Subject: Robot arm for seam inspection cells

We supply inspection modules to machine builders, who fit them into their own welding lines. We need a floor-mounted six-axis robot arm that carries a laser line sensor on its tool flange and scans welded seams. We expect to take 500 a year.

The arm must carry 5 kg, sensor and mounting included, at a reach of 1.44 m from the vertical axis to the wrist centre. It must turn through at least 300° on its base. The three axes nearest the floor should reach 120°/s and the three at the wrist 280°/s. At the flange it should return to a taught pose within 0.1 mm.

The sensor weighs 2.6 kg and measures 106 × 276 × 133 mm. It has four M6 threads in its back, 32 mm apart across and 33 mm in height. Customers also fit other tools, so the flange must follow ISO 9409-1-40-4-M6.

Our floor plates have three M16 threads: two 380 mm apart, the third 400 mm in front of their middle. The base with its plugs must stay within 700 × 500 mm. Builders set the arm with a 300 kg hoist, so please keep it under 270 kg.

Our cabinet stands apart and supplies six drives at 230 V three-phase, and 24 V. Compressed air at 8 bar and a 12-pole signal line must reach the elbow. The arm works two shifts behind a fence, in grinding dust and spatter. It must hold its pose when the power fails, and there must be a way to free it.

We aim at €15,000 per arm without cabinet and sensor. You are a foundry and machine shop without a gear grinder, so any tooth grinding has to be bought in.

---

**1. What the arm has to hold and swing**

I put the full 5 kg at the sensor's centre, 161 mm off the flange axis and 315 mm from the wrist centre. That asks 5 × 9.81 × 0.315 = 15.5 N m of axes 4 and 5, and 7.9 N m of axis 6.

Reach comes from a 150 mm shoulder offset, a 600 mm lower arm leaning 70°, and a forearm 720 mm long set 120 mm above the elbow: 150 + 564 + 730 = 1,444 mm.

At that reach I estimate 60 kg m² about axis 1. Reaching 120°/s (2.1 rad/s) in 0.3 s takes 60 × 2.1 / 0.3 = 420 N m.

**2. Keeping the elbow's drive off the elbow**

A motor and gearbox on the elbow would be the simplest layout. They weigh some 25 kg, and would add 25 × 9.81 × 0.564 = 138 N m to axis 2. I put them on the frame instead, where a 170 mm crank and a 600 mm rod work the forearm.

- The price is folding room: lower arm and forearm may differ by only 70° from square.
- At that angle the 800 N m peak puts 800 / (0.170 × cos 70°) = 13.8 kN in the rod. Its weakest section, about 465 mm² across an eye, bears 30 MPa on average. Fatigue at the bore's stress peak isn't shown and must be worked out before release.

**3. Springs against the lean**

With estimated link masses, axis 2 holds about 265 N m at full lean. Two tension springs of 3.7 N/mm, stretched from 374 to 528 mm on a 168 mm lever, give 2 × 3.7 × 154 × 0.168 = 191 N m. Without them, over half the motor's rated torque would go into standing still.

**4. Three large gearboxes from one set of gears**

Bought precision reducers would save design work, but three in each arm weigh heavily on a €15,000 price. I use two spur stages, 210:13 and 127:13, together 158:1. Axes 1 to 3 share motor, pinion, intermediate wheel and intermediate shaft, so each is needed 1,500 times a year.

- A 3.2 N m motor gives 505 N m, or 485 after losses. The cabinet limits peaks to 800 N m.
- On the 32 mm wide output teeth the rated flank pressure is 190 × 2.29 × √(8.16 × 1.10) = 1,300 MPa, before any load sharing. That calls for case-hardened 16MnCr5.
- The pose target calls for flanks ground after hardening. We hob and harden, and buy in only the grinding.
- Intermediate shafts come in thickness grades 0.005 mm apart, matched to each box. The motor slides to set the first stage. Each stage then has 0.010 mm of play.

**5. One hollow wheel carries the robot**

The axis 1 wheel is screwed to the base, and the frame walks round it on two tapered roller bearings. Ten M10 screws pull 40 kN each, so the joint opens at 400 kN × 16.3 mm = 6,500 N m. Both shoulder drives at peak tip it with 1,600 N m.

The hollow wheel lets the leads rise through the middle. Slip rings would need a rotary air joint as well, and cost more. The leads lie in a loose spiral in the base, with at least 0.95 m free, so 170° either way twists them by under 180° a metre.

**6. A wrist driven from behind the elbow**

Two 2.6 kg motors at the wrist would load the forearm with 5.2 × 9.81 × 0.72 = 37 N m. Behind the elbow they help to balance it. Belts, long shafts in the tube, spur pairs and bevels give 42:1. Axis 6 is driven through the tilt axis, so its torque can add to that of axis 5: 5 × 9.81 × (0.271 + 0.161) = 21.2 N m at worst. Motor pulleys of 20 teeth would rate axis 5 at 20 N m, 6% too little, so both have 16, which gives 20 × 20 / 16 = 25 N m. At that torque the bevel teeth see 990 N: 190 × 2.49 × √(7.67 × 1.06) = 1,350 MPa on the flanks and 990 / (10 × 0.84) × 4.3 = 510 MPa at the root, before any load sharing. Case-hardened 16MnCr5 endures about 1,500 MPa on the flanks; uneven contact and reversed bending have still to be reckoned in. Each bevel pinion runs in a needle cup that takes 2.4 kN at the axis 5 peak and bears 9.4 kN. Axis 4 has two spur stages, 71:1.

**7. Torque, axis by axis**

| Axis | Needed, N m | Rated / peak, N m |
|---|---|---|
| 1 | 420, accelerating | 485 / 800 |
| 2 | about 110 held, after the springs, worst near 40° of lean | 485 / 800 |
| 3 | about 100 held | 485 / 800 |
| 4 | 15.5 held | 45 / 90 |
| 5 | 21.2 held, with axis 6's share | 25 / 40 |
| 6 | 7.9 held | 10 / 16 |

**8. Iron where it stands, aluminium where it swings**

Base, frame and the main gearboxes' covers are grey iron: cheap, stiff and within the hoist's limit. Lower arm, rod, and elbow and wrist housings are A356. The lower arm is a box with 7 mm walls. The forearm tube is ductile iron, because its bearings and the axis 4 gear are pressed on it.

**9. Leads, boards and bought parts**

Each motor has one hybrid cable. Air hose and user line end at a box on the axis 4 motor. A board in the base reads the six resolvers, and a battery keeps the turn counts. Motors with brakes, bearings, seals, belts, bevel sets, buffers, connectors, the battery unit for the brake release and fasteners are bought.

**Making**

- Housings, arms and gearbox covers: sand cast, because 500 a year doesn't repay die-casting dies. They need draft, cored rooms and stock on machined faces.
- Main output wheels: drop forged, then turned and hobbed. Smaller gears: turned from bar and hobbed.
- Pins, spacers and rollers: turned from bar.
- Plates: laser cut. Sensor bracket and mount: milled from plate.
- Harness liner: injection moulded.

**Assembly and service**

1. Press the bearing cones on at the bench, lower the axis 1 shafts into the frame in mesh, and close the turret cover.
2. Set the frame on the base and screw the wheel down from below.
3. Lower the arm between the gear cases. Fit the axis 2 gears and screw the arm on through the opposite bore.
4. Slide the crank into the arm's foot, fit bearing carrier and axis 3 gears, and draw the crank onto its wheel. Add covers, caps and motors.
5. Build tube, axis 4 gears, belt drive and wrist into the elbow housing.
6. Pin the upper arm on, then fit rod and springs.
7. Lay the harness, fill the oil, set each axis's zero at its marks and mount the sensor.

Board and battery come out through the connector plate's opening. The motors of axes 5 and 6 each come off with their plate, which frees the belt.

**Check against the brief**

- 5 kg: met. With all of it at the sensor's centre, the worst pose asks 21.2 N m of axis 5, 85% of its rated 25 N m. The sensor with its bracket and mount, about 4 kg, asks some 14 N m. The cabinet's current limits hold the peaks at 40 N m on axis 5 and 16 N m on axis 6.
- Reach 1.44 m: met, 1,444 mm.
- Turning 300°: met, 340°.
- Speeds: met, 120 and 280°/s. The motors then turn at up to 3,890 rpm, which axis 6's reaches when axes 5 and 6 both run at full speed. It is rated for 4,000; the main ones turn at 3,160 of 4,500.
- 0.1 mm repeatability: to be tested. Axis 1 play alone is worth about 0.17 mm at full reach if a pose is approached from both sides, so poses must be approached from one side.
- Sensor and ISO flange: met, with holes at 32 × 33 mm and four M6 on a 40 mm circle.
- Floor threads: met, 380 and 400 mm. Base: met, 658 × 450 mm with the power plug.
- Under 270 kg: met by estimate, 229 to 240 kg, to be weighed.
- Cabinet supply, air and signals to the elbow: met, with 230 V motors, an 8 bar coupling and a 12-pole socket.
- Holding without power: met. A main brake holds 4.5 × 158 = 710 N m, against 265 even without springs, and a wrist brake at least 1.3 × 41.7 = 54 N m, against 21.2. A single release button would let all six axes go at once, so each axis has its own on the connector plate, which frees that axis only. The buttons work on 24 V, and nobody may wait trapped for a supply. So a 24 V battery unit with charger comes with each arm. It hangs beside the cabinet, wired into the buttons' line, and its 1.2 Ah hold one brake open for half an hour. Axis 2 or 3 still sinks when freed, so the arm must be slung or propped even then.
- Dust, spatter and two-shift life: to be tested. At peaks the main flanks see about 1,670 MPa, and the bevels of axis 5 about 1,710. Both exceed the steel's 1,500, so their life must first be calculated from the duty cycle; if it's short, the current limits must come down.
- €15,000: not costed; parts and hours must be added up before release. Shared gears, own gearboxes and sand castings serve it.

Other weak spots: the crank's joint grips about 62 kN × 0.5 × 0.027 m = 840 N m, little above the peak, with a pin behind it. Scatter in tightening can eat that 5%, so the draw bolt needs class 10.9 and more torque. Crank and rod run open and rely on the fence, but anyone teaching inside it needs a guard, which isn't in the model yet. The axis 1 stop pin bends in a crash at speed and must then be replaced. It is pressed into a blind hole, which grips it with some 45 kN, so its head has an M12 thread to pull it by. A screw of class 10.9 bears 70 kN there.

design.py (build123d, millimetres) builds the pieces and their assembly, and ends with product, the parts list, where each made piece names the folder of its shop programs. Its other words: bodies: what moves as one, the first standing still; joins: how the copies of a body hold; joints: a tree, each at 0 in the pose drawn; stops: copies that meet at the end of a range; loops: pins that close a linkage; couples: gears, screws, belts and cables; springs: their two ends; cables: drawn only; order: each copy with the way it comes from, and how far; show: about six seconds of the product at work; stands: false if it is held, hung or bolted down; mounted: what a wall, door or bench holds; yearly: how many are made in a year; spec: the ratings, loads, sizes and flows of such a product; drives: what moves each axis; tools: tool points with their payload; tolerances: datums, sizes and fits that matter, by piece. Part 1 of 5:

FILE: design.py
"""Six-axis parallel-rod robot arm, 5 kg at 1.44 m, with a laser vision sensor on its flange."""

import math
from collections import defaultdict, namedtuple
from functools import cache

from build123d import *


# ---------------------------------------------------------------- axes and pose
SHOULDER_X, SHOULDER_Z = -150, 475
LOWER_ARM, TUBE_RISE, FOREARM, FLANGE_REACH, CRANK = 600, 120, 720, 85, 170
LEAN, PITCH = 10, 35  # lower arm back from upright, forearm down from level
TILT = 90 - PITCH  # the flange looks straight down

# ---------------------------------------------------------------- shop standards
DRAFT, EDGE, FLARE = 1.5, 0.5, 0.035  # flare: how a wall of 2 degrees runs on into the machining stock
PRESS, SNUG, TIGHT = 0.02, 0.01, 0.03  # interference on a diameter: hubs and large rings in aluminium; other bearing rings; thin hubs, needle cups and the elbow
SLIP, EASE = 0.04, 0.03  # play on a diameter: spigots, and dowel holes of the piece that comes off
PITCHES = {3: 0.5, 4: 0.7, 5: 0.8, 6: 1, 8: 1.25, 10: 1.5, 12: 1.75, 16: 2}
CLEARANCE = {3: 3.4, 4: 4.5, 5: 5.5, 6: 6.6, 8: 9, 10: 11, 12: 13.5, 16: 18}
CAP_HEADS = {3: (5.5, 2.5), 4: (7, 3), 5: (8.5, 4), 6: (10, 5), 8: (13, 6), 10: (16, 8), 12: (18, 10), 16: (24, 14)}  # ISO 4762: head, key
HEX_HEADS = {12: (18, 7.5), 16: (24, 10)}  # ISO 4017: across flats, height
WASHERS = {5: (5.3, 10, 1), 6: (6.4, 12, 1.6), 8: (8.4, 16, 1.6)}  # ISO 7089: bore, outside, thickness
SHIM = 0.5  # shims are picked at fitting, in steps of 0.02, and drawn at their mean thickness
BEARINGS = {  # bore, outside, width, grams
    "32920": (100, 140, 25, 1150), "32914": (70, 100, 20, 490), "32911": (55, 80, 17, 280), "32005": (25, 47, 15, 115), "30203": (17, 40, 13.25, 80),
    "6816": (80, 100, 10, 150), "6815": (75, 95, 10, 145), "6904": (20, 37, 9, 37), "GE20": (20, 35, 16, 65),
    "6000": (10, 26, 8, 19), "6900": (10, 22, 6, 10), "688": (8, 16, 5, 4),
}
SEALS = {  # bore, outside, width
    "100x120x8": (100, 120, 8), "82x100x8": (82, 100, 8), "70x85x8": (70, 85, 8), "55x70x8": (55, 70, 8), "50x68x8": (50, 68, 8),
    "25x37x5": (25, 37, 5), "25x32x4": (25, 32, 4),
}

# ---------------------------------------------------------------- gearing
# The flanks are ground after hardening; thinned is each gear's share of the backlash. The gearboxes of axes 1 to 3 are matched sets:
# the intermediate shafts are ground in grades of tooth thickness 0.005 apart, and each box gets the grade that its measured centres
# and its wheel ask for. The first stage is set by sliding the motor. Axis 4 and the wrist have play enough for their bores' tolerances.
Gear = namedtuple("Gear", "module teeth shift z0 z1 thinned angle", defaults=(0.005, 20))
MOTOR_PINION, MID_WHEEL = Gear(0.7, 13, 0.5, 134, 151), Gear(0.7, 210, -0.5, 136, 150)  # axes 1 to 3, 158:1
MID_PINION, OUTPUT_WHEEL = Gear(1.5, 13, 0.3, 100, 135, angle=25), Gear(1.5, 127, -0.3, 102, 134, angle=25)
GRADE_STEP, GRADES = 0.005, 10  # grades to each side of the drawn thickness
ROLL_PINION, ROLL_MID_WHEEL = Gear(1, 15, 0.3, 29, 41, 0.03), Gear(1, 90, -0.3, 31, 40, 0.03)  # axis 4, 71:1
ROLL_MID_PINION, ROLL_WHEEL = Gear(1, 14, 0.3, 41, 57, 0.025), Gear(1, 166, -0.3, 42, 55, 0.025)
SHAFT_PINION, WRIST_WHEEL = Gear(0.8, 12, 0.4, 127, 138, 0.02), Gear(0.8, 40, -0.4, 128, 137, 0.02)  # axes 5 and 6, 42:1 with belt and bevels
BEVEL_PINION_TEETH, CROWN_TEETH, MITRE_TEETH, BEVEL_THINNED = 15, 60, 32, 0.005  # module 1, lapped in pairs and shimmed into mesh
BELT_PITCH, BELT_WIDTH, MOTOR_PULLEY_TEETH, SHAFT_PULLEY_TEETH = 3, 9, 16, 50  # 3MGT, six teeth in mesh
GROOVE_D, GROOVE_DEPTH, PITCH_LINE = 2, 1.2, 0.38


def tip(gear):
    return gear.module * (gear.teeth + 2 + 2 * gear.shift)


def rim(gear):
    return tip(gear), gear.z0, gear.z1


def centres(a, b):
    return a.module * (a.teeth + b.teeth) / 2


def pulley_d(teeth):
    return round(teeth * BELT_PITCH / math.pi - 2 * PITCH_LINE, 2)


def polar(r, angle, about=(0, 0)):
    return about[0] + r * math.cos(math.radians(angle)), about[1] + r * math.sin(math.radians(angle))


def ring(r, angles, about=(0, 0)):
    return [polar(r, a, about) for a in angles]


def heading(a, b):
    return math.degrees(math.atan2(b[1] - a[1], b[0] - a[0]))


DIAGONALS = (45, 135, 225, 315)
CENTRE = [(0, 0)]

# ---------------------------------------------------------------- main gearboxes; stations run along the axis from the arm's middle plane
SHAFT_END, FOOT_FACE, BOSS_FACE, CASE_BACK, CASE_FLOOR, SEAT_MOUTH = 57, 60, 66, 86, 94, 100
SPLIT, MID_SEAT, OUTER_SEAT, COVER_FACE, MOTOR_FACE, CAP_SEAT, HUB_FACE, CAP_FACE = 138, 152, 158, 170, 172, 175, 188, 195
INNER_SEAT, SEAL_SEAT, CARRIER_SEAT, BOLT_SEAT = 80, 70, 76, 156
CASE_R, TAIL_R, TAIL_X, CASE_SLANT = 139, 105, 165, 45
MID = (centres(MID_PINION, OUTPUT_WHEEL), 0)
MOTOR = polar(centres(MOTOR_PINION, MID_WHEEL), 0, MID)
CASE_BOLTS = ring(125, (60, 92, 137, 180, -137, -92, -60)) + ring(91, (60, 0, -60), (TAIL_X, 0)) + [(150, 95), (150, -95)]
CASE_DOWELS = [polar(125, 158), polar(91, -30, (TAIL_X, 0))]
CAP_R, CAP_SCREWS = 65, ring(73, (62, 180, -62))
# One cover serves both sides, so its ports come in pairs: on either side the upper large one fills and vents, and the lower small one drains.
# The oil stands up to a level plug in the case's upper flank, 57 above the shoulder axis and over all rollers of both output bearings.
FILL_PORTS, FILL_SEAT = ring(100, (115, -115)), COVER_FACE - 2
DRAIN_PORTS, DRAIN_SEAT = ring(89, (CASE_SLANT, -CASE_SLANT), (TAIL_X, 0)), COVER_FACE - 6
FLANK_ANGLE, LEVEL_ALONG, LEVEL_STATION = math.degrees(math.acos((CASE_R - TAIL_R) / TAIL_X)), 17, 119
OUTPUT_SCREWS, OUTPUT_DOWELS = ring(27, range(40, 360, 40)), ring(27, [0])
GRIP = 0.2  # a friction shim lies between each output wheel and its link
JOINT_FACE = SHAFT_END - GRIP
SPIGOT_D, END_BORE, WHEEL_BORE = 68, 38, 44
MID_INNER, MID_OUTER = SEAT_MOUTH - BEARINGS["30203"][2], MID_SEAT + BEARINGS["30203"][2]  # backs of the intermediate bearings
MID_RELIEF_D, MID_RELIEF = 34, 2  # room behind each for cone and cage, and for a puller's claws
CAP_END = CAP_SEAT + 0.5  # the shim in this gap sets the preload of the tapered pair
MOTOR_D, MOTOR_LENGTH, MOTOR_FLANGE = 96, 120, 10
MOTOR_BOLT_R, MOTOR_HOLE, MOTOR_SPIGOT, MOTOR_SLIDE, MOTOR_RECESS = 50, 7, 80, 0.6, MOTOR_FACE - 4.6  # IEC 60072 FF100; the spigot squeezes an O-ring by 20%
LID_OUTLINE, LID_HEIGHT, LID_SCREWS, GLAND_X = [(0, 0, 50), (74, -20, 18), (74, 20, 18)], 19, ring(41, (75, 180, -75)), 70
SHEET, PLUG_WASHER = 4.76, 1.5

# ---------------------------------------------------------------- base and turret
BASE_R, BASE_RIM, BASE_TOP, LEDGE_TOP, FOOT_SEAT, LAND = 220, 8, 88, 34, 32, 6
FEET, FLOOR_BOLT = [(-245, 0, 28), (155, -190, 33), (155, 190, 33)], 50
HOOD_X, HOOD_END, HOOD_HALF, HOOD_TOP, HOOD_SLOPE = 210, 335, 166, 198, 50
STOP_R, STOP_FOOT, STOP_SEAT, STOP_TOP = 190, 44, 94, 175  # the pin holds the drive's peak torque; in a crash at speed it bends and is changed
STUD_R, STUD_SEAT, STUD_END, STOP_BUFFER = 180, 178, 201, (20.1, 32, 30)
PLUGGED = [(-30, -187), (-30, 187)]  # threads for extra stops
RISE = 104  # height of station 0 of the axis 1 gearbox
TURRET_SPLIT, DECK, TURRET_UNDER, SKIRT = RISE + SEAT_MOUTH, RISE + COVER_FACE, 186, 142
# The wheel of axis 1 stands on the base and carries the whole robot. Ten M10 of class 10.9 at 63 N m pull 40 kN each;
# its face then opens at 6500 N m, four times what the drives' peaks give at full reach
TURRET_END, PEDESTAL_FACE, TURRET_BOSS, TURRET_SEAL, TURRET_SEAT = 52, 55, 61, 65, 75  # stations
PEDESTAL_R, PEDESTAL_SPIGOT, PEDESTAL_BORE, TURRET_BORE, GROMMET_BORE, WHEEL_SEAT = 68, 98, 56, 48, 58, 131
PEDESTAL_SCREWS, PEDESTAL_DOWELS = ring(39, range(0, 360, 36)), ring(41, [90])
LINER_D, LINER_WALL, LINER_DRAFT, LINER_SEAT, LINER_TOP, LINER_MOUTH = 48.2, 1.2, 0.5, 120, 288, 12  # diameter at the seat
LINER_FLANGE, LINER_FLANGE_T, LINER_SCREWS = 124, 2, ring(56, range(0, 360, 90))
MID_1 = polar(MID[0], 4)
MOTOR_1 = polar(centres(MOTOR_PINION, MID_WHEEL), -69, MID_1)  # beside the rod, which comes down past it when the arm reaches back
TURRET = [(0, 0, 122), (*MOTOR_1, 68), (*MID_1, 96)]
TURRET_BOLTS = ring(110, (70, 110, 145, 180, 215, 250, 290)) + ring(86, (25, 70), MID_1) + [(186, -50), (120, -105)]
TURRET_DOWELS = [polar(111, 162), (160, -92)]
TURRET_PARTING, TURRET_FLARE, DECK_EDGE = DECK - 10, 1.6, 8
# Turret cover and frame are one bowl, which leans forward into the two cheeks under the gear cases: height, x of the centre, radius
BOWL = [(SKIRT, -1, 118), (TURRET_SPLIT, -12, 132), (280, -25, 134), (390, -70, 133), (450, -88, 132)]
BOWL_FOOT, THROAT_HALF, THROAT_CORNER = 10, BOSS_FACE + 1, 34
OIL_DOME, DOME_R, FILLER, FILLER_SEAT, OIL_LEVEL = polar(75, 50), 22, [(48, 52)], 202, 168  # axis 1 is filled over its upper bearings' rollers
BOTTOM_SHEET, BOTTOM_R, BOTTOM_END, BOTTOM_HALF = 1.9, 205, 324, 150
BOTTOM_SCREWS = ring(196, (70, 115, 160, 200, 245, 290)) + [(x, y) for x in (210, 315) for y in (-141, 141)]
BOARD_AT, BOARD_SPIN, BOARD_SIZE, BOARD_T, STANDOFF = (250, -55), 180, (100, 140), 1.6, 10
BOARD_HOLES, BOARD_RESTS = [(-45, -65), (-45, 0), (-45, 65), (0, -65), (0, 65)], [(45, -65), (45, 65)]
BOARD_INLET, BOARD_BATTERY, BOARD_BRAKES, BOARD_RESOLVERS = (35, -54), (35, -20), (37, 48), [(-36, 21 * k - 52.5) for k in range(6)]  # sockets
BATTERY_AT, BATTERY_SIZE, BLOCK_AT, BLOCK_SIZE, LUGS = (288, 80), (30, 70, 46), (250, 80), (40, 72, 24), [(0, -42), (0, 42)]
EARTH_AT, EARTH_SEAT = (165, -105), 53
PANEL_FROM, PANEL_TO, PANEL_HALF, GASKET = 28, 186, 148, 1
PANEL_SCREWS = [(s, y) for s in (38, 177) for y in (-138, -85, 85, 138)]
POWER_AT, SOCKETS, AIR_AT, SENSOR_AT = (107, -75), [(75, 0), (135, 0)], (76, -116), (76, 116)
BUTTONS = [(s, y) for s in (77, 107, 137) for y in (50, 80)]  # brake release, axes 1 to 6
BUTTON_LINKS = [(0, 2), (2, 4), (1, 3), (3, 5), (2, 3)]  # the fourth button's lead goes on to the block
POWER_SCREWS = [(s, y) for s in (-41.5, 41.5) for y in (-16, 16)]  # size 10B bulkhead housing, 83 x 32

# ---------------------------------------------------------------- lower arm and linkage
FOOT_R, FOOT_HALF, ARM_FRONT, ARM_BACK, ARM_HALF, ARM_WALL = 92, 58, -87, 20, 50, 7
ARM_TUCK, ARM_TUCK_Z, NECK_X, NECK_Z = 22, 125, -72, 505  # the front tucks in toward the foot, and steps back to a neck under the elbow
ELBOW_HALF, ELBOW_SEAT, ELBOW_INSIDE, ELBOW_BOSS_R, NILOS, FOOT_SCREW_SEAT = 57, 42, 37, 32, 0.3, 46
# A cast tube joins the two elbow bosses and carries the thrust of their tapered bearings; the upper arm's lever arches over it
BRIDGE_R, BRIDGE_ROOT, BRIDGE_BORE, BRIDGE_ROOM = 18, 6, 26, 21
DAMPER_X, DAMPER_Z, DAMPER_SIZE, DAMPER_SCREWS = -94, 20, (56, 52, 32), [(-8, 0), (8, 0)]
DAMPER_HORN, DAMPER_SEAT = (34, 32, 20), 24
# End stops, each 1 to 2 degrees past the controller's range. A lug in the frame takes the damper on its front and has buffers for crank
# and lower arm on its back; two more on the lower arm meet the rod's eyes before the linkage can fold
LUG_ANGLE, LUG_FACE, LUG_END, LUG_BUFFERS = 61, -46, 6, [(107, -25), (107, -51)]
LUG_OUTLINE = [(73, -68.5, 3), (98, -102.5, 4), (129, LUG_FACE, 3), (85, LUG_FACE, 3)]
ARM_TAB, ARM_BUFFERS, BUFFER_D, BUFFER_HEIGHT = [(78, -24, 0), (122, -16, 4), (122, 8, 10), (68, 50, 0)], [(0, 165), (0, 435)], 25, 8
ANCHOR_Z, POST_Z, POST_SEAT, SPRING_Y, LUG_BACK = 168, 530, 58, 97, 120
SPRING_D, SPRING_WIRE, SPRING_COILS, SPRING_FREE = 48, 6, 48, 374
ROLLER_ROOT, ROLLER_GROOVE, ROLLER_HALF, ROLLER_PIN = 24, 8, 6, 16
EAR_T, EAR_WIDTH, EAR_FOOT, EAR_RISE, EAR_LEG, EAR_ANGLE, EAR_BEND, EAR_HOLE, EAR_HOLE_AT = 4.76, 46, 20, 26, 56, 25, 6, 22, 33
HARNESS_X, HARNESS_CLAMPS, CLAMP_RISE, CLAMP_BORE = -36, (420, 190), 20, 26
SHELF_AT, SHELF_Y = (140, -62), 36  # the clamp on the far gear case keeps the harness beside the sweep of crank and rod
ROD_EYE_R, ROD_HALF, LEVER_FACE, LEVER_SIDE, LEVER_BACK = 27, 12, -14, -40, -50

# ---------------------------------------------------------------- upper arm; stations run back along the tube from the elbow
NOSE, COLLAR_R, EAR_IN, EAR_OUT, EAR_R, PIN_SEAT, PIN_TOP = -172, 68, 60, 88, 50, 86, 90
# An ear is domed, and runs into the barrel below its middle: y, radius round the pivot, then the rear and the front corner (x, z, radius)
EAR = [
    (36, EAR_R, (20, 116, 14), (-120, 120, 10)), (50, 49.5, (20, 110, 14), (-118, 117, 10)), (62, 48.5, (20, 94, 14), (-108, 102, 10)),
    (71, 47.5, (19, 76, 14), (-92, 82, 10)), (79, 45, (17, 62, 14), (-73, 62, 11)), (85, 40, (13, 44, 14), (-50, 40, 12)), (EAR_OUT, 33, (8, 24, 13), (-27, 19, 12)),
]
# The rear lever is a channel, open below, whose cheeks hide the rod's eye and carry its pin at both ends. It dips under the gear cover.
LEVER_HALF, LEVER_SLOT, LEVER_TOP, LEVER_DIP, LEVER_WEB = 28, 14, 29, 16, 8
LEVER_BACKBONE = [(112, LEVER_TOP, 20), (92, LEVER_DIP, 20), (52, LEVER_DIP, 3)]
LEVER_NECK = [(0, -30, 0), (0, 60, 0)]  # between the dip and the arch the channel is filled
LEVER_OUTLINE = [(-28, 64, 0), (-28, -40, 34), (106, -47, 60), (146, -27, 40), (CRANK + 28, -27, 27), (CRANK + 28, LEVER_TOP, 18), *LEVER_BACKBONE]
PIN_GAP, TIE_WASHER = 1.5, (13, 24, 3)  # only the near pin's head is seated; the far one stands clear of its ear
FRONT_BEARING, REAR_BEARING, ROLL_MOTOR_FACE, ROLL_FLOOR, ROLL_SPLIT, ROLL_COVER, TUBE_END = -168, 12, 12, 28, 57, 69, 67
# The roll wheel is pressed home on the tube's shoulder. A shim between its hub and the rear bearing is picked beforehand, 0.05 thicker
# than the gap that is measured with the end play taken up, and preloads the tube's two bearings with about 1 kN
ROLL_SHIM, REAR_BEARING_BACK = 2, REAR_BEARING + BEARINGS["6815"][2]
ROLL_HUB, ROLL_PULLERS = REAR_BEARING_BACK + ROLL_SHIM, ring(56, (120, 300))
BELT_FACE, BELT_FLOOR, BELT_RIM, PLATE_T = 70, 78, 107, 7.94
ROLL_STOP_R, ROLL_STOP_ARC, ROLL_GROOVE = 57, 153, (7.94, 6)  # the tube's stop pin runs in a groove of the nose
WRIST_FACE, TUBE_D = 140, 108  # from the wrist centre
GUIDE_D, GUIDE_DEPTH, GUIDE_HOLE = 78, 18, 13.2
ROLL_MID = polar(centres(ROLL_MID_PINION, ROLL_WHEEL), 24)
ROLL_MOTOR = polar(centres(ROLL_PINION, ROLL_MID_WHEEL), -60, ROLL_MID)
ROLL_CASE = [(0, 0, 102), (*ROLL_MOTOR, 44), (*ROLL_MID, 63)]
ROLL_SCREWS = ring(94.5, (90, 135, 180, 228, 312)) + [polar(56, 50, ROLL_MID), polar(37, -25, ROLL_MOTOR)]
ROLL_DOWELS = [polar(94.5, 158), polar(56, 10, ROLL_MID)]
WRIST_MOTOR_D, WRIST_MOTOR_LENGTH, WRIST_MOTOR_BOLT_R, WRIST_MOTOR_SPIGOT, WRIST_MOTOR_SHAFT = 80, 142, 30, 40, 8  # face and shaft
WRIST_SHIELD, WRIST_LID, WRIST_LID_EDGE, WRIST_LOBE, TIE_ROD_R = 10, 120, 12, 46, 36  # front end shield, start of the lid, its round, reach of its lobe
PINION_Y, SHAFT_R, BELT_MOTOR_R = 31.5, 18, 42
SHAFT_ANGLE = -math.degrees(math.acos((PINION_Y**2 + SHAFT_R**2 - centres(SHAFT_PINION, WRIST_WHEEL) ** 2) / (2 * PINION_Y * SHAFT_R)))
PINIONS = ring(PINION_Y, (0, 180))  # axis 5, axis 6
SHAFTS = ring(SHAFT_R, (SHAFT_ANGLE, SHAFT_ANGLE + 180))
BELT_MOTORS = ring(BELT_MOTOR_R, (SHAFT_ANGLE + 90, SHAFT_ANGLE - 90))
BELT_MOTOR_SPINS, ROLL_MOTOR_SPIN = (90, 0), -90
ROLL_MOTOR_SCREWS = ring(WRIST_MOTOR_BOLT_R, (45, 225, 315), ROLL_MOTOR)  # from behind, through cover and case; the fourth hole lies under a wheel
BELT_STEP, BELT_TAKE_UP, SHAFT_FLAT = 14, 2, 3.5  # between the belts; each motor plate's travel either way; axis to the flats of a motor shaft
TUBE_SCREWS = ring(31, [SHAFT_ANGLE + a for a in (55, 90, 125, -55, -90, -125)])
PLATE_SCREWS = ring(56, [SHAFT_ANGLE + a for a in (18, 162, -18, -162)])
BELT_CASE = [(*polar(r, SHAFT_ANGLE + a), size) for r, a, size in ((24, 0, 40), (BELT_MOTOR_R, 90, 40), (24, 180, 40), (BELT_MOTOR_R, 270, 40))]
TIES = [(-570, 54), (-205, 58)]  # station, radius
TAPED = (8, 13, 16)  # points on the way of the sensor's leads
FEEDER_PAD, FEEDER_SCREWS = 196, [(x, y) for x in (-115, -20) for y in (-20, 20)]

# ---------------------------------------------------------------- wrist and tool
BARREL_R, WRIST_HALF, FORK_HALF, TILT_HALF, TILT_R, NECK_D, NECK_END = 44, 50, 21.5, 21, 43, 45, 73
CUP_D, SIDE_BEARING, SIDE_COVER, SIDE_CAP_D, SIDE_SCREWS = 64, 44.5, 56, 36, ring(37.5, DIAGONALS)
WRIST_COLLAR, CROWN_BACK, MITRE_BACK = 126, 11, 24
# Each bevel pinion runs on its own hardened shank in a needle cup, which takes 2.4 kN at the peak of axis 5 and bears 9.4.
# The ball bearing by the spur wheel takes 0.9 kN and locates it: the spacer's cone screw clamps that against a circlip
NEEDLE_CUP, NEEDLE_SEAT, PINION_BEARING, PINION_WAIST = (15, 21, 12), 48, 117, 100
CIRCLIP_AT, CIRCLIP_GROOVE = PINION_BEARING + BEARINGS["6900"][2], (23, 1.1)  # DIN 472 22 x 1
CROWN_FLANGE, CROWN_SCREWS = (38, 32.5, 38.5), ring(14.5, range(0, 360, 60))
X_RING_R, X_RING_CORD, X_RING_GROOVE, TRACK_R, TRACK_DEPTH, LEAD_IN = 36.25, 2.62, (3.18, 1.5), 41, 0.2, 1
CONE_TIP, VEE_FLOOR, VEE_DEPTH, VEE_OFFSET = 1.25, 1.5, 2, 0.45  # a cone point on one flank of a spacer's groove draws the bearings home and locks them in
WRIST_SCREWS, WRIST_DOWELS = ring(48.5, (75, 105, 255, 285)), ring(47, (45, 220))
FLANGE_D, FLANGE_RECESS, FLANGE_SCREWS, FLANGE_DOWEL = 50, 25, ring(20, DIAGONALS), [(20, 0)]  # ISO 9409-1-40-4-M6
BRACKET_HALF, BRACKET_PLATE, BRACKET_DROP, MOUNT_DROP = 28, 30, 140, 180
MOUNT_SCREWS = [(-58, -15), (-58, 15)]
SENSOR_BACK, SENSOR_TOP, SENSOR_SIZE = -108, -119, (106, 276, 133)
SENSOR_SCREWS = [(y, z) for y in (-16, 16) for z in (-195, -228)]
SENSOR_PLUGS = [(-178, 70), (-150, 60), (-150, 25), (-150, -75), (-135, -100), (-125, -55)]

# ---------------------------------------------------------------- harness
LEADS = {  # diameter, and angle round axis 1
    "axis 1": (11, 280), "axis 2": (11, 340), "axis 3": (11, 220), "axis 4": (10, 160), "axis 5": (10, 100), "axis 6": (10, 40),
    "air": (6, 150), "user": (6, 30), "sensor": (6, 270),
}
LANES, PACKED, CONNECTOR, WRIST_SOCKET = (4.2, 14.2), (3.6, 12.4), 25, (-8, 13)  # radii of the thin and the thick leads in the grommet, and in the bundle
# From its clamp in the base the bundle lies in a loose spiral round axis 1 and rises through the liner. Each lead has 950 or more
# to the grommet, so the swing of 170 degrees twists it by less than 180 degrees a metre.
LOOP_R, LOOP_FROM, LOOP_RISE, LOOP_CLAMP_BORE, LOOP_CLAMP_SCREWS = 130, 55, 27, 36, [(-15, 0), (15, 0)]

# ---------------------------------------------------------------- turned pieces: (diameter, from, to) along the axis, outside and bore
Round = namedtuple("Round", "outer bore edge", defaults=((), EDGE))
OUTPUT_SHAFT = Round([(SPIGOT_D - SLIP, SHAFT_END, 62), (70 + SNUG, 62, SEAT_MOUTH), (80, SEAT_MOUTH, OUTPUT_WHEEL.z0), rim(OUTPUT_WHEEL), (61, OUTPUT_WHEEL.z1, OUTER_SEAT), (55 + SNUG, OUTER_SEAT, CAP_SEAT), (50, CAP_SEAT, 186)], [(END_BORE, SHAFT_END, SEAT_MOUTH), (WHEEL_BORE, SEAT_MOUTH, 186)])
TURRET_SHAFT = Round([(PEDESTAL_SPIGOT - SLIP, TURRET_END, 57), (100 + PRESS, 57, SEAT_MOUTH), (110, SEAT_MOUTH, OUTPUT_WHEEL.z0), *OUTPUT_SHAFT.outer[3:5], (55 + SNUG, OUTER_SEAT, 186)], [(TURRET_BORE, TURRET_END, 186)])
WEB_RECESS = [(43, -2, 0), (47, 11, 5), (81, 11, 5), (85, -2, 0)]  # radius, depth, corner; forged into both faces
TURRET_RECESS = [(59, -2, 0), (63, 11, 5), *WEB_RECESS[2:]]
MID_SHAFT = Round([(17 + SNUG, 88, SEAT_MOUTH), rim(MID_PINION), (17 + TIGHT, MID_PINION.z1, MID_SEAT), (17 + SNUG, MID_SEAT, 164)])
MID_BLANK = Round([(32, MID_PINION.z1, MID_WHEEL.z0), rim(MID_WHEEL), (24, MID_WHEEL.z1, MID_SEAT)], [(17, MID_PINION.z1, MID_SEAT)])
Key = namedtuple("Key", "length at floor way")  # floor, way: from the axis to the bottom of the keyway in shaft and hub
KEY, MID_KEY, AXLE_KEY = 5, Key(14, 143.5, 5.5, 10.8), Key(22, 6, 3.5, 8.8)  # DIN 6885
PINION_SHANK = 8
PINION_BLANK = Round([rim(MOTOR_PINION), (PINION_SHANK + TIGHT, MOTOR_PINION.z1, 171)], edge=0.3)
CARRIER_SHOULDER = 59.5  # the lower arm is located by its wheel's bearings, and its second bearing floats on the carrier
CARRIER = Round([(80, 48, CARRIER_SHOULDER), (86, CARRIER_SHOULDER, BOSS_FACE), (92 - SLIP, BOSS_FACE, CARRIER_SEAT), (99.8, CARRIER_SEAT, INNER_SEAT)], [(72, 48, SEAL_SEAT), (85, SEAL_SEAT, INNER_SEAT)])
DRAW_SEAT = 118  # of the draw bolt, M16 of class 8.8 at 200 N m
DRAW_WASHER = Round([(WHEEL_BORE - 0.2, SEAT_MOUTH, DRAW_SEAT)], [(17, SEAT_MOUTH, DRAW_SEAT)])
STOP_PIN = Round([(20 + 2 * PRESS, STOP_FOOT, STOP_SEAT), (24, STOP_SEAT, STOP_TOP)], edge=1)
STUD_HEAD = STUD_SEAT - STOP_BUFFER[2]
STOP_STUD = Round([(26, STUD_HEAD - 4, STUD_HEAD), (20 + 2 * PRESS, STUD_HEAD, STUD_END)])
ROLLER = Round([(30, -ROLLER_HALF, ROLLER_HALF)], [(18, -ROLLER_HALF, ROLLER_HALF)])
ROLLER_IN, ROLLER_OUT = SPRING_Y - ROLLER_HALF - 0.2, SPRING_Y + ROLLER_HALF + 0.2
ANCHOR = Round([(ROLLER_PIN - SLIP, ROLLER_IN, ROLLER_OUT), (24, ROLLER_OUT, LUG_BACK), (16 - SLIP, LUG_BACK, SPLIT - 0.5)])
POST = Round([(24 - SLIP, POST_SEAT, ROLLER_IN), (ROLLER_PIN - SLIP, ROLLER_IN, ROLLER_OUT)], [(10.5, POST_SEAT, ROLLER_OUT)])
ROD_PIN = Round([(20 + SNUG, -7.5, 8), (24, 8, -LEVER_FACE), (20 + 2 * PRESS, -LEVER_FACE, -LEVER_BACK - 1)])
FORK_BORE = 24  # the pin is tight in the near cheek; its sleeve slides in the far one and clamps the bearing, so the cheeks aren't drawn together
FORK_PIN = Round([(20 + SNUG, -LEVER_HALF, 8), (FORK_BORE + 2 * TIGHT, 8, LEVER_HALF)])
FORK_SLEEVE = Round([(FORK_BORE - SLIP, 8, LEVER_HALF + 1)], [(20 + SNUG + SLIP, 8, LEVER_HALF + 1)], 0.3)
PIN_END = ELBOW_INSIDE - 3
ELBOW_PIN = Round([(25 + SNUG, PIN_END, ELBOW_HALF + NILOS), (32 + 2 * TIGHT, ELBOW_HALF + NILOS, PIN_SEAT), (38, PIN_SEAT, PIN_TOP)], [(14, PIN_END, PIN_TOP)])
ELBOW_SPACER = Round([(24, -PIN_END, PIN_END)], [(12.5, -PIN_END, PIN_END)])  # faced to suit the width measured over both cones, it alone sets their preload
TUBE = Round([(80 + SNUG, FRONT_BEARING, -156), (75 + SNUG, REAR_BEARING - 2, ROLL_HUB), (72 + 4 * PRESS, ROLL_HUB, TUBE_END)], [(52, 40, TUBE_END)])  # machined seats
ROLL_BLANK = Round([(82, ROLL_HUB, 42), (tip(ROLL_WHEEL), 42, 55), (82, 55, BELT_FACE)], [(72, ROLL_HUB, BELT_FACE)])
ROLL_SHAFT = Round([(10, 20, ROLL_FLOOR), (10 + PRESS, ROLL_FLOOR, 41), (tip(ROLL_MID_PINION), 41, ROLL_SPLIT), (10, ROLL_SPLIT, 65)], edge=0.8)
ROLL_MID_BLANK = Round([(15, ROLL_FLOOR, 31), (tip(ROLL_MID_WHEEL), 31, 40), (15, 40, 41)], [(10, ROLL_FLOOR, 41)], 0.3)
ROLL_PINION_BLANK = Round([(15, 16.5, 21.5), (12.5, 21.5, 29), (tip(ROLL_PINION), 29, 41)], [(WRIST_MOTOR_SHAFT, 16.5, 41)], 0.3)
# Each long shaft is located by its rear bearing, whose outer ring is shut in between the tube's end and a shoulder of the belt housing
SHAFT_SHOULDER, SHAFT_BEARING_BACK, SHAFT_FLOAT = FOREARM + TUBE_END, TUBE_END + BEARINGS["6000"][2], 0.2
DRIVE_SHAFT = Round([(8, 121, 127), (tip(SHAFT_PINION), 127, 138), (8, 138, 150), (12.7, 150, SHAFT_SHOULDER), (10, SHAFT_SHOULDER, FOREARM + BELT_RIM - 2)], edge=0.6)
GUIDE = Round([(GUIDE_D + 5 * PRESS, 12, GUIDE_DEPTH)], [(12, 12, GUIDE_DEPTH)])
WRIST_BLANK = Round([(13, CIRCLIP_AT, 128), (tip(WRIST_WHEEL), 128, 137)], [(10 - PRESS, CIRCLIP_AT, 137)], 0.3)
PULLEY_HUB = BELT_FLOOR - SHAFT_BEARING_BACK
SHAFT_PULLEY = Round([(14, -PULLEY_HUB, 0.5), (52, 0.5, 2.5), (pulley_d(SHAFT_PULLEY_TEETH), 2.5, 13.5)], [(10 - PRESS, -PULLEY_HUB, 13.5)], 0.3)
PULLEY_SPACER = Round([(14, 0, BELT_STEP)], [(10.1, 0, BELT_STEP)], 0.3)
MOTOR_PULLEY = Round([(23, -5, 0), (pulley_d(MOTOR_PULLEY_TEETH), 0, 11)], [(WRIST_MOTOR_SHAFT, -5, 11)], 0.8)
PINION_SPACER = Round([(21.9, 0, PINION_BEARING - PINION_WAIST)], [(14.5, 0, PINION_BEARING - PINION_WAIST)])  # from the bearing forward
SIDE_COVER_BLANK = Round([(CUP_D - SLIP, SIDE_BEARING, WRIST_HALF), (86, WRIST_HALF, SIDE_COVER)], [(26 - SNUG, SIDE_BEARING, 52.5), (22, 52.5, 54), (SIDE_CAP_D, 54, SIDE_COVER)])
AXLE_SHOULDER = SIDE_BEARING - SHIM  # the shims at both ends set the crown wheel's mesh and take out the end play
AXLE = Round([(10, -52.5, -AXLE_SHOULDER), (12, -AXLE_SHOULDER, -9), (13 + 2 * PRESS, -9, TILT_HALF), (21, TILT_HALF, 32.5), CROWN_FLANGE, (18 + PRESS, 38.5, 42.5), (16, 42.5, AXLE_SHOULDER), (10, AXLE_SHOULDER, 52.5)], edge=0.3)
SLEEVE = Round([(18 + 2 * PRESS, 11.05, MITRE_BACK), (21, MITRE_BACK, 32.5), CROWN_FLANGE, (18 + PRESS, 38.5, 42.95)], [(15 + EASE, 11.05, 42.95)], 0.3)  # the gears close its bore to size
SPINDLE_NOSE, MITRE_TOE = 13, 12.7
TOOL_FLANGE = Round([(18 + TIGHT, SPINDLE_NOSE, MITRE_BACK + 0.3), (20 + SNUG, MITRE_BACK + 0.3, 66), (25, 66, 75), (FLANGE_D, 75, FLANGE_REACH)], [(FLANGE_RECESS, 79, FLANGE_REACH)])
SPINDLE_SPACER, SPINDLE_SLEEVE = Round([(36.9, 33, 57)], [(29, 33, 57)]), Round([(24, 33, 57)], [(20.1, 33, 57)], 0.3)  # faced to the same length
CENTRING_RING = Round([(FLANGE_RECESS - SLIP, -4, 5)], [(12, -4, 5)])

# ---------------------------------------------------------------- frames of the links
X, Y, Z = Vector(1, 0, 0), Vector(0, 1, 0), Vector(0, 0, 1)


def frame(origin, z_dir, x_dir=X):
    return Plane(origin, x_dir=x_dir, z_dir=z_dir).location


def spot(place, *xyz):
    return (place * Pos(*xyz)).position


def way(place, direction=Z):
    return spot(place, *direction) - place.position


FLAT, FLIP = Location(), Rot(180, 0, 0)
SITE = Pos(0, 0, FLOOR_BOLT - FOOT_SEAT)  # top of the site's steel floor plate, which takes the bolts; the robot's heights count from here
NEAR, FAR = frame((0, 0, 0), -Y), frame((0, 0, 0), Y)  # stations run out of a link's near and far side
REAR = frame((0, 0, 0), X, Y)
TUBE_AXIS = Pos(0, 0, TUBE_RISE) * REAR
SHOULDER = Pos(SHOULDER_X, 0, SHOULDER_Z)
BOX_1 = Pos(0, 0, RISE)
BOX_2, BOX_3 = (SHOULDER * Rot(0, CASE_SLANT, 0) * side for side in (FAR, NEAR))
SLOPE = Pos(HOOD_X, 0, HOOD_TOP) * Rot(0, HOOD_SLOPE, 0)
LOWER = SHOULDER * Rot(0, LEAN, 0)
CRANKED = SHOULDER * Rot(0, -PITCH, 0)
ROD = Pos(spot(CRANKED, CRANK, 0, 0)) * Rot(0, LEAN, 0)
UPPER = Pos(spot(LOWER, 0, 0, LOWER_ARM)) * Rot(0, -PITCH, 0)
WRIST = UPPER * Pos(-FOREARM, 0, TUBE_RISE)
TILTED = Pos(WRIST.position)
TOOL = TILTED * Pos(0, 0, -FLANGE_REACH)
DAMPER_PAD = frame((DAMPER_X, 0, DAMPER_Z), -X, Z)
STOP_LUG = SHOULDER * Rot(0, LUG_ANGLE, 0)
SHELF = BOX_2 * frame((*SHELF_AT, SHELF_Y), -Y, Z)
LOOP_CLAMP = Rot(0, 0, LOOP_FROM) * Pos(LOOP_R, 0, LAND) * FLIP
SPRING_LINE = spot(LOWER, 0, 0, POST_Z) - spot(SHOULDER, 0, 0, ANCHOR_Z)
SPRING_LENGTH = SPRING_LINE.length + ROLLER_ROOT + SPRING_WIRE


# ================================================================ features
Cut = namedtuple("Cut", "kind at out d depth pitch")


def holes(kind, place, points, d, mouth, floor, pitch=None):
    """Holes along the z of a frame, from station mouth to station floor. kind: drill, tap, ream, bore (a fit with a lead-in), deep bore (a fit at the floor of another) or pocket."""
    out = way(place) * (1 if mouth > floor else -1)
    return [Cut(kind, spot(place, x, y, mouth), out, d, abs(mouth - floor), pitch or PITCHES.get(d)) for x, y in points]


def screw_holes(place, points, size, mouth, seat, end, head=None):
    """Counterbored clearance holes for cap screws."""
    return holes("pocket", place, points, head or CAP_HEADS[size][0] + 1.5, mouth, seat) + holes("drill", place, points, CLEARANCE[size], seat, end)


def zero_mark(place, surface, point=(0, 0), d=3):
    """A drilled dot. The two of an axis line up at its zero, which is enough to reset the count of motor turns."""
    return holes("drill", place, [point], d, surface + 0.1, surface - 0.9)


def radial(place, angle, station=0):
    """The frame whose z points away from the axis of place."""
    return place * Pos(0, 0, station) * Rot(0, 0, angle) * REAR


def pilot(cut):
    """Diameter and full depth of the twist drill that starts a hole."""
    return {"tap": lambda: (round(cut.d - cut.pitch + 0.01, 1), cut.depth + 2.5 * cut.pitch), "ream": lambda: (round(cut.d) - (0.2 if cut.d <= 13 else 0.5), cut.depth + 1.5), "drill": lambda: (cut.d, cut.depth + 0.5)}[cut.kind]()


def spun(points, radius=0):
    """A solid of revolution about z from points (radius, z) or (radius, z, corner); radius rounds all corners but the first two and last two."""
    corners = [(*p, radius * (2 <= k < len(points) - 2))[:3] for k, p in enumerate(points) if p != points[k - 1]]
    with BuildPart() as part:
        revolve(Plane.XZ * rounded(corners), Axis.Z)
    return part.part


def hole_solid(cut):
    r, depth = cut.d / 2, cut.depth
    side = [(r + EDGE, 0), (r, -EDGE), (r, -depth)] if cut.kind == "bore" else [(r, 0), (r, -depth)]
    if cut.kind in ("bore", "deep bore", "pocket"):
        side.append((0, -depth))
    else:
        d, deep = pilot(cut)
        side = (side[:1] if cut.kind == "drill" else side + [(d / 2, -depth)]) + [(d / 2, -deep), (0, -deep - 0.3 * d)]
    return Plane(cut.at, z_dir=cut.out).location * spun([(0, 0), *side])


def machine(cuts):
    """Cuts the holes into the piece that is being built."""
    for kind in ("pocket", "bore", "deep bore", "drill", "ream", "tap"):
        if tools := [hole_solid(c) for c in cuts if c.kind == kind]:
            add(tools, mode=Mode.SUBTRACT)


def blend(solid, radius):
    """Adds a boss or rib to the piece that is being built, with a cast fillet round its root."""
    add(solid)
    fillet(edges(Select.NEW), radius)


def hull(circles, grow=0):
    """The outline that wraps circles (x, y, r), listed anticlockwise."""
    circles = [(x, y, r + grow) for x, y, r in circles]
    if len(circles) == 1:
        return Face(Wire.make_circle(circles[0][2], Plane((*circles[0][:2], 0))))
    pairs = list(zip(circles, circles[1:] + circles[:1]))
    normals = [heading(a, b) - math.degrees(math.acos((a[2] - b[2]) / math.dist(a[:2], b[:2]))) for a, b in pairs]
    sides = []
    for k, (a, b) in enumerate(pairs):
        start, sweep = normals[k - 1], (normals[k] - normals[k - 1]) % 360
        sides.append(Edge.make_three_point_arc(*ring(a[2], (start, start + sweep / 2, start + sweep), a)))
        sides.append(Edge.make_line(polar(a[2], normals[k], a), polar(b[2], normals[k], b)))
    return Face(Wire(sides))


def rounded(corners):
    """A polygon of corners (x, y, radius), listed anticlockwise."""
    with BuildSketch() as sketch:
        Polygon(*[c[:2] for c in corners], align=None)
        for x, y, radius in corners:
            if radius:
                fillet(sketch.vertices().sort_by_distance((x, y, 0))[0], radius)
    return sketch.face()


def oblong(x0, x1, y0, y1, radius):
    return rounded([(x0, y0, radius), (x1, y0, radius), (x1, y1, radius), (x0, y1, radius)])


def pad(outline, z0, z1, draft=DRAFT, edge=0):
    """An outline extruded from z0 to z1 with draft; edge rounds its far rim."""
    face = Pos(0, 0, z0) * outline
    face = face if face.normal_at().Z * (z1 - z0) > 0 else -face
    with BuildPart() as part:
        if z1 > z0:
            extrude(face, z1 - z0, taper=draft)
        else:
            extrude(-face, z0 - z1, taper=draft)
            mirror(about=Plane.XY.offset(z0), mode=Mode.REPLACE)
        if edge:
            fillet(part.faces().filter_by(Plane.XY).sort_by(Axis.Z)[-1 if z1 > z0 else 0].edges(), edge)
    return part.part


def boss(at, r, z0, z1, draft=3):
    """A round boss of radius r at z0 that tapers to z1."""
    return Pos(*at[:2]) * spun([(0, z0), (r, z0), (r - abs(z1 - z0) * math.tan(math.radians(draft)), z1), (0, z1)])


def slab(outline, half, edge=0, draft=DRAFT):
    """A side view (x, z) drawn half to each side of a parting at y = 0."""
    with BuildPart() as part:
        add(NEAR * pad(outline, 0, half, draft, edge))
        mirror(about=Plane.XZ)
    return part.part


def contour(steps, edge, inside=False):
    """(radius, z) along a row of diameters, with a chamfer on each outside corner."""
    sign, points = -1 if inside else 1, []
    for k, (d, z0, z1) in enumerate(steps):
        before, after = (sign * (d - steps[j][0]) / 2 if 0 <= j < len(steps) else math.inf for j in (k - 1, k + 1))
        points += [(d / 2 - sign * edge, z0), (d / 2, z0 + edge)] if before > edge else [(d / 2, z0)]
        points += [(d / 2, z1 - edge), (d / 2 - sign * edge, z1)] if after > edge else [(d / 2, z1)]
    return points


def bore_contour(shape):
    start, end = shape.outer[0][1], shape.outer[-1][2]
    if not shape.bore:
        return [(0, start), (0, end)]
    points = contour(shape.bore, shape.edge, inside=True)
    d, floor, _ = shape.bore[0]
    return points if floor == start else [(0, start), (0, floor), (d / 2, floor), *points[2:]]


def turned(shape):
    return spun(contour(shape.outer, shape.edge) + bore_contour(shape)[::-1])


def tube(bore, outside, z0, z1):
    return spun([(bore / 2, z0), (outside / 2, z0), (outside / 2, z1), (bore / 2, z1)])


def tooth_gaps(gear):
    """What the hob takes out of a blank: involute gaps, with a tooth on +x."""
    m, n, alpha = gear.module, gear.teeth, math.radians(gear.angle)
    base, top, root = m * n / 2 * math.cos(alpha), tip(gear) / 2 + 0.05 * m, tip(gear) / 2 - 2.25 * m

    def half(r):
        roll = math.acos(min(1, base / r))
        return math.degrees((math.pi / 2 + 2 * gear.shift * math.tan(alpha) - gear.thinned / m) / n + math.tan(alpha) - alpha - math.tan(roll) + roll)

    start = max(root, base)
    radii, flanks = (start, (start + top) / 2, top), []
    for k in range(n):
        a = 360 * k / n
        for side in (-1, 1):
            flanks.append(Edge.make_three_point_arc(*[polar(r, a + side * half(r)) for r in radii]))
            if start > root:
                flanks.append(Edge.make_line(*[polar(r, a + side * half(r)) for r in (root, start)]))
        flanks.append(Edge.make_line(*ring(top, (a - half(top), a + half(top)))))
        flanks.append(Edge.make_line(*ring(root, (a + half(root), a + 360 / n - half(root)))))
    return Solid.extrude(Pos(0, 0, gear.z0) * Face(Wire.make_circle(top + 1), [Wire(flanks)]), Z * (gear.z1 - gear.z0))


def geared(blank, gear):
    with BuildPart() as part:
        add(turned(blank))
        add(tooth_gaps(gear), mode=Mode.SUBTRACT)
    return part.part


# ================================================================ base
MARK_PAD, MARK_ANGLE = 131, 254
FOOT_SEATS = holes("pocket", FLAT, [f[:2] for f in FEET], 34, LEDGE_TOP + 1, FOOT_SEAT)
FOOT_HOLES = holes("drill", FLAT, [f[:2] for f in FEET], CLEARANCE[16], FOOT_SEAT, 0)
BASE_CUTS = [
    *holes("bore", BOX_1, CENTRE, PEDESTAL_SPIGOT, PEDESTAL_FACE, TURRET_END - GRIP),
    *holes("pocket", FLAT, CENTRE, LINER_FLANGE + 2, LINER_SEAT - 3, LINER_SEAT),
    *holes("pocket", FLAT, CENTRE, PEDESTAL_SPIGOT, LINER_SEAT, WHEEL_SEAT),
    *holes("pocket", FLAT, CENTRE, PEDESTAL_BORE, RISE + TURRET_END - GRIP, WHEEL_SEAT - 1),
    *holes("drill", FLAT, PEDESTAL_SCREWS, CLEARANCE[10], RISE + TURRET_END - GRIP, WHEEL_SEAT),
    *holes("ream", BOX_1, PEDESTAL_DOWELS, 8 + EASE, TURRET_END - GRIP, TURRET_END - 11),
    *holes("tap", FLAT, LINER_SCREWS, 5, LINER_SEAT, LINER_SEAT + 12),
    *holes("pocket", FLAT, [(-STOP_R, 0), *PLUGGED], 28, STOP_SEAT + 2, STOP_SEAT),
    *holes("ream", FLAT, [(-STOP_R, 0)], 20, STOP_SEAT, STOP_FOOT - 2),
    *holes("tap", FLAT, PLUGGED, 16, STOP_SEAT, 54),
    *holes("tap", FLAT, BOTTOM_SCREWS, 5, LAND, LAND + 11),
    *holes("pocket", FLAT, [EARTH_AT], 20, EARTH_SEAT - 2, EARTH_SEAT),
    *holes("tap", FLAT, [EARTH_AT], 5, EARTH_SEAT, EARTH_SEAT + 13),
    *holes("tap", SLOPE, PANEL_SCREWS, 6, 0, -17),
    *zero_mark(FLAT, MARK_PAD, polar(132, MARK_ANGLE), 5),
]


def bottom_outline(inset=0):
    with BuildSketch() as sketch:
        Circle(BOTTOM_R - inset)
        add(oblong(100, BOTTOM_END - inset, inset - BOTTOM_HALF, BOTTOM_HALF - inset, 10))
    return sketch.face()


def hood(wall, z0, stock=0):
    """The connector hood, or with a wall, the room inside it."""
    with BuildPart() as part:
        add(pad(oblong(100, HOOD_END - wall, wall - HOOD_HALF, HOOD_HALF - wall, 12), z0, HOOD_TOP - wall, edge=5))
        split(bisect_by=Plane(SLOPE).offset(stock - 1.4 * wall), keep=Keep.BOTTOM)
        add(spun([(0, 84 - wall), (BASE_R + wall, 84 - wall), (BASE_R + (wall or 3), 200), (0, 200)]), mode=Mode.SUBTRACT)
    return part.part

@cache
def base_body(stock=0):
    pedestal = RISE + PEDESTAL_FACE + stock
    with BuildPart() as part:
        add(spun([(0, BASE_RIM), (BASE_R, BASE_RIM), (BASE_R - 2, BASE_TOP), (160, BASE_TOP + 3), (112, 134), (PEDESTAL_R + 3, 135), (PEDESTAL_R, pedestal), (0, pedestal)], 7))
        add(hood(0, BASE_RIM, stock))
        add(pad(hull([(-20, 180, 36), (-20, -180, 36), (155, -190, 35), (324, -160, 14), (324, 160, 14), (155, 190, 35)]), BASE_RIM, LEDGE_TOP, edge=4))
        add(pad(hull([(-245, 0, 30), (-170, 0, 42)]), BASE_RIM, LEDGE_TOP, edge=4))
        add([boss(f, f[2], BASE_RIM, -stock) for f in FEET])
        add(pad(bottom_outline(), BASE_RIM, LAND - stock))
        blend([boss(at, 18, 80, STOP_SEAT + 2) for at in ((-STOP_R, 0), *PLUGGED)], 3)
        for side in (FLAT, Rot(0, 0, 180) * Pos(-64, 0, 0)):  # sloping ribs
            rib = pad(oblong(0, 64, -200, -90, 6), 80, 130)
            add(side * rib.split(Plane((0, -200, 92), z_dir=(0, -1, 2)), Keep.BOTTOM))
        add(pad(oblong(-72, -4, -142, -90, 5), 90, MARK_PAD, edge=3))  # pad for the zero mark
        add(pad(oblong(-168, -100, -20, 20, 5), 85, MARK_PAD, edge=3))  # rib behind the stop pin
    return part.part


@cache
def base_room():
    with BuildPart() as part:
        add(spun([(0, 24), (209, 24), (207, 77), (156, 80), (108, 118), (40, 118), (0, 118)]))
        add(hood(10, 24))
        add(pad(bottom_outline(19), 0, 25))
        add(pad(oblong(243, 309, -130, 130, 10), 30, 190).split(Plane(SLOPE).offset(12), Keep.BOTTOM))
        add([boss((-STOP_R, 0), 26, 100, STOP_FOOT - 14), *(boss(at, 26, 100, 60) for at in PLUGGED)], mode=Mode.SUBTRACT)
        add([Rot(0, 0, a) * pad(oblong(PEDESTAL_R, 215, -5, 5, 3), 125, 60) for a in (55, 140, 220, 305)], mode=Mode.SUBTRACT)  # ribs
        add(boss(EARTH_AT, 10, 125, EARTH_SEAT - 2, DRAFT), mode=Mode.SUBTRACT)
    return part.part


def make_base():
    with BuildPart() as part:
        add(base_body())
        add(base_room(), mode=Mode.SUBTRACT)
        machine(BASE_CUTS + FOOT_SEATS + FOOT_HOLES)
    return part.part


def shifted(points, by):
    return [(x + by[0], y + by[1]) for x, y in points]


def on_board(points):
    return [tuple(spot(Pos(*BOARD_AT) * Rot(0, 0, BOARD_SPIN), *p))[:2] for p in points]


STANDOFF_SCREWS = on_board(BOARD_HOLES) + shifted(LUGS, BATTERY_AT) + shifted(LUGS, BLOCK_AT)  # all lie under the connector plate's opening
STANDOFFS = STANDOFF_SCREWS + on_board(BOARD_RESTS)
LOOP_SCREWS = [tuple(spot(LOOP_CLAMP, *p))[:2] for p in LOOP_CLAMP_SCREWS]


def make_bottom_plate():
    with BuildPart() as part:
        extrude(bottom_outline(), BOTTOM_SHEET)
        Hole(2)  # drain
        machine(holes("drill", FLAT, BOTTOM_SCREWS + LOOP_SCREWS, CLEARANCE[5], BOTTOM_SHEET, 0) + holes("drill", FLAT, STANDOFFS, 4.2, BOTTOM_SHEET, 0))
    return part.part


def make_harness_liner():  # keeps the leads off the bore of axis 1, its edges and the heads of its screws
    root, flange, under = LINER_D / 2, LINER_FLANGE / 2, LINER_SEAT - LINER_FLANGE_T
    top = root - (LINER_TOP - LINER_SEAT) * math.tan(math.radians(LINER_DRAFT))
    mouth = top - LINER_WALL + (LINER_TOP - under) * math.tan(math.radians(LINER_DRAFT))
    with BuildPart() as part:
        add(spun([(mouth, under, LINER_MOUTH), (flange, under), (flange, LINER_SEAT), (root, LINER_SEAT, LINER_MOUTH - LINER_FLANGE_T), (top, LINER_TOP), (top - LINER_WALL, LINER_TOP)]))
        machine(holes("drill", FLAT, LINER_SCREWS, CLEARANCE[5], LINER_SEAT, under))
    return part.part


PANEL_THREADS = [
    *holes("tap", FLAT, shifted(POWER_SCREWS, POWER_AT), 4, SHEET, -2),
    *holes("tap", FLAT, SOCKETS, 20, SHEET, -2, 1),
    *holes("tap", FLAT, [AIR_AT, *BUTTONS, SENSOR_AT], 12, SHEET, -2, 1),
]


def panel_blank():
    with BuildSketch() as sketch:
        add(oblong(PANEL_FROM, PANEL_TO, -PANEL_HALF, PANEL_HALF, 8))
        with Locations(POWER_AT):
            RectangleRounded(66, 35, 3, mode=Mode.SUBTRACT)
        with Locations(*PANEL_SCREWS):
            Circle(3.5, mode=Mode.SUBTRACT)
    return sketch.face()


def make_connector_plate():
    with BuildPart() as part:
        extrude(panel_blank(), SHEET)
        machine(PANEL_THREADS)
    return part.part


def make_panel_gasket():
    with BuildPart() as part:
        with BuildSketch():
            add(oblong(PANEL_FROM, PANEL_TO, -PANEL_HALF, PANEL_HALF, 8))
            add(oblong(50, 162, -131, 131, 8), mode=Mode.SUBTRACT)
            with Locations(*PANEL_SCREWS):
                Circle(3.5, mode=Mode.SUBTRACT)
        extrude(amount=GASKET)
    return part.part


def make_measurement_board():
    with BuildPart() as part:
        with BuildSketch():
            Rectangle(*BOARD_SIZE)
            with Locations(*BOARD_HOLES):
                Circle(1.6, mode=Mode.SUBTRACT)
        extrude(amount=BOARD_T)
    return part.part


STOP_PIN_THREAD = holes("tap", FLAT, CENTRE, 12, STOP_TOP, STOP_TOP - 24)  # for pulling a bent pin


def make_stop_pin():
    with BuildPart() as part:
        add(turned(STOP_PIN))
        machine(STOP_PIN_THREAD)
    return part.part


def make_stop_stud():
    return turned(STOP_STUD)


# ================================================================ frame and main gearboxes
CASE = [(0, 0, CASE_R), (TAIL_X, 0, TAIL_R)]
SIDE_PLUG, SIDE_PLUG_FACE = [(-8, 221)], 130


def mid_seat(place, mid, outer):
    """The blind seat of an intermediate bearing, whose floor backs the cup only."""
    mouth, floor, relief = (MID_SEAT, MID_OUTER + SHIM, MID_OUTER + MID_RELIEF) if outer else (SEAT_MOUTH, MID_INNER, MID_INNER - MID_RELIEF)
    return holes("bore", place, [mid], 40 - SNUG, mouth, floor) + holes("pocket", place, [mid], MID_RELIEF_D, floor, relief)


def level_port(box):
    """The frame of the level plug, on the upper flank of a shoulder case."""
    up = math.copysign(1, way(box, Y).Z)
    return radial(box, up * FLANK_ANGLE, LEVEL_STATION) * Pos(-up * LEVEL_ALONG, 0, CASE_R)


FRAME_CUTS = [
    *(cut for box in (BOX_2, BOX_3) for cut in (
        *mid_seat(box, MID, outer=False),
        *holes("tap", box, CASE_BOLTS, 8, SPLIT, SPLIT - 20),
        *holes("ream", box, CASE_DOWELS, 8, SPLIT, SPLIT - 11))),
    *holes("bore", BOX_2, CENTRE, 100 - SNUG, SEAT_MOUTH, INNER_SEAT),
    *holes("bore", BOX_2, CENTRE, 85, INNER_SEAT, SEAL_SEAT),
    *holes("pocket", BOX_2, CENTRE, 74, SEAL_SEAT, BOSS_FACE - 1),
    *holes("bore", BOX_3, CENTRE, 100 - SNUG, SEAT_MOUTH, CARRIER_SEAT),
    *holes("bore", BOX_3, CENTRE, 92, CARRIER_SEAT, BOSS_FACE - 1),
    *holes("ream", SHOULDER * NEAR, [(0, ANCHOR_Z)], 16, SPLIT, LUG_BACK - 2),
    *holes("ream", SHOULDER * NEAR, [(0, ANCHOR_Z)], 16, -SPLIT, 2 - LUG_BACK),
    *holes("pocket", NEAR, SIDE_PLUG, 26, SIDE_PLUG_FACE + 5, SIDE_PLUG_FACE),
    *holes("tap", NEAR, SIDE_PLUG, 16, SIDE_PLUG_FACE, 102, 1.5),
    *holes("bore", BOX_1, CENTRE, 80 - SNUG, OUTER_SEAT, CAP_END),
    *holes("bore", BOX_1, CENTRE, 70, CAP_END, 185),
    *holes("pocket", BOX_1, CENTRE, GROMMET_BORE, 185, 193),
    *mid_seat(BOX_1, MID_1, outer=True),
    *holes("tap", FLAT, TURRET_BOLTS, 8, TURRET_SPLIT, TURRET_SPLIT + 22),
    *holes("ream", FLAT, TURRET_DOWELS, 8, TURRET_SPLIT, TURRET_SPLIT + 11),
    *holes("bore", BOX_1, [MOTOR_1], MOTOR_SPIGOT + MOTOR_SLIDE, MOTOR_FACE, MOTOR_RECESS),
    *holes("pocket", BOX_1, [MOTOR_1], 24, MOTOR_RECESS, 150),
    *holes("pocket", BOX_1, FILLER, 24, FILLER_SEAT + 2, FILLER_SEAT),
    *holes("tap", BOX_1, FILLER, 16, FILLER_SEAT, FILLER_SEAT - 15, 1.5),
]
MARK_Y = 66
FRAME_JIG_CUTS = [
    *holes("tap", BOX_1, ring(MOTOR_BOLT_R, DIAGONALS, MOTOR_1), 6, MOTOR_FACE, MOTOR_FACE - 12),
    *holes("tap", STOP_LUG, LUG_BUFFERS, 6, LUG_FACE, LUG_FACE - 12),
    *holes("drill", SHELF, CENTRE, CLEARANCE[5], ARM_WALL, 0),
    *zero_mark(SHOULDER * REAR, FOOT_R, (MARK_Y, 0)),
    *(cut for box in (BOX_2, BOX_3) for cut in holes("tap", level_port(box), CENTRE, 12, 0, -14, 1.5)),
]


def motor_pad(at, stock=0):
    return Pos(*at) * pad(oblong(-MOTOR_D / 2, MOTOR_D / 2, -MOTOR_D / 2, MOTOR_D / 2, 8), 160, MOTOR_FACE + stock)


def bowl(level, keep):
    """What lies above or below that level of the turret's bowl."""
    with BuildPart() as part:
        for z, x, r in BOWL:
            with BuildSketch(Plane((x, 0, z))):
                Circle(r)
        loft()
        split(bisect_by=Plane.XY.offset(level), keep=keep)
    return part.part
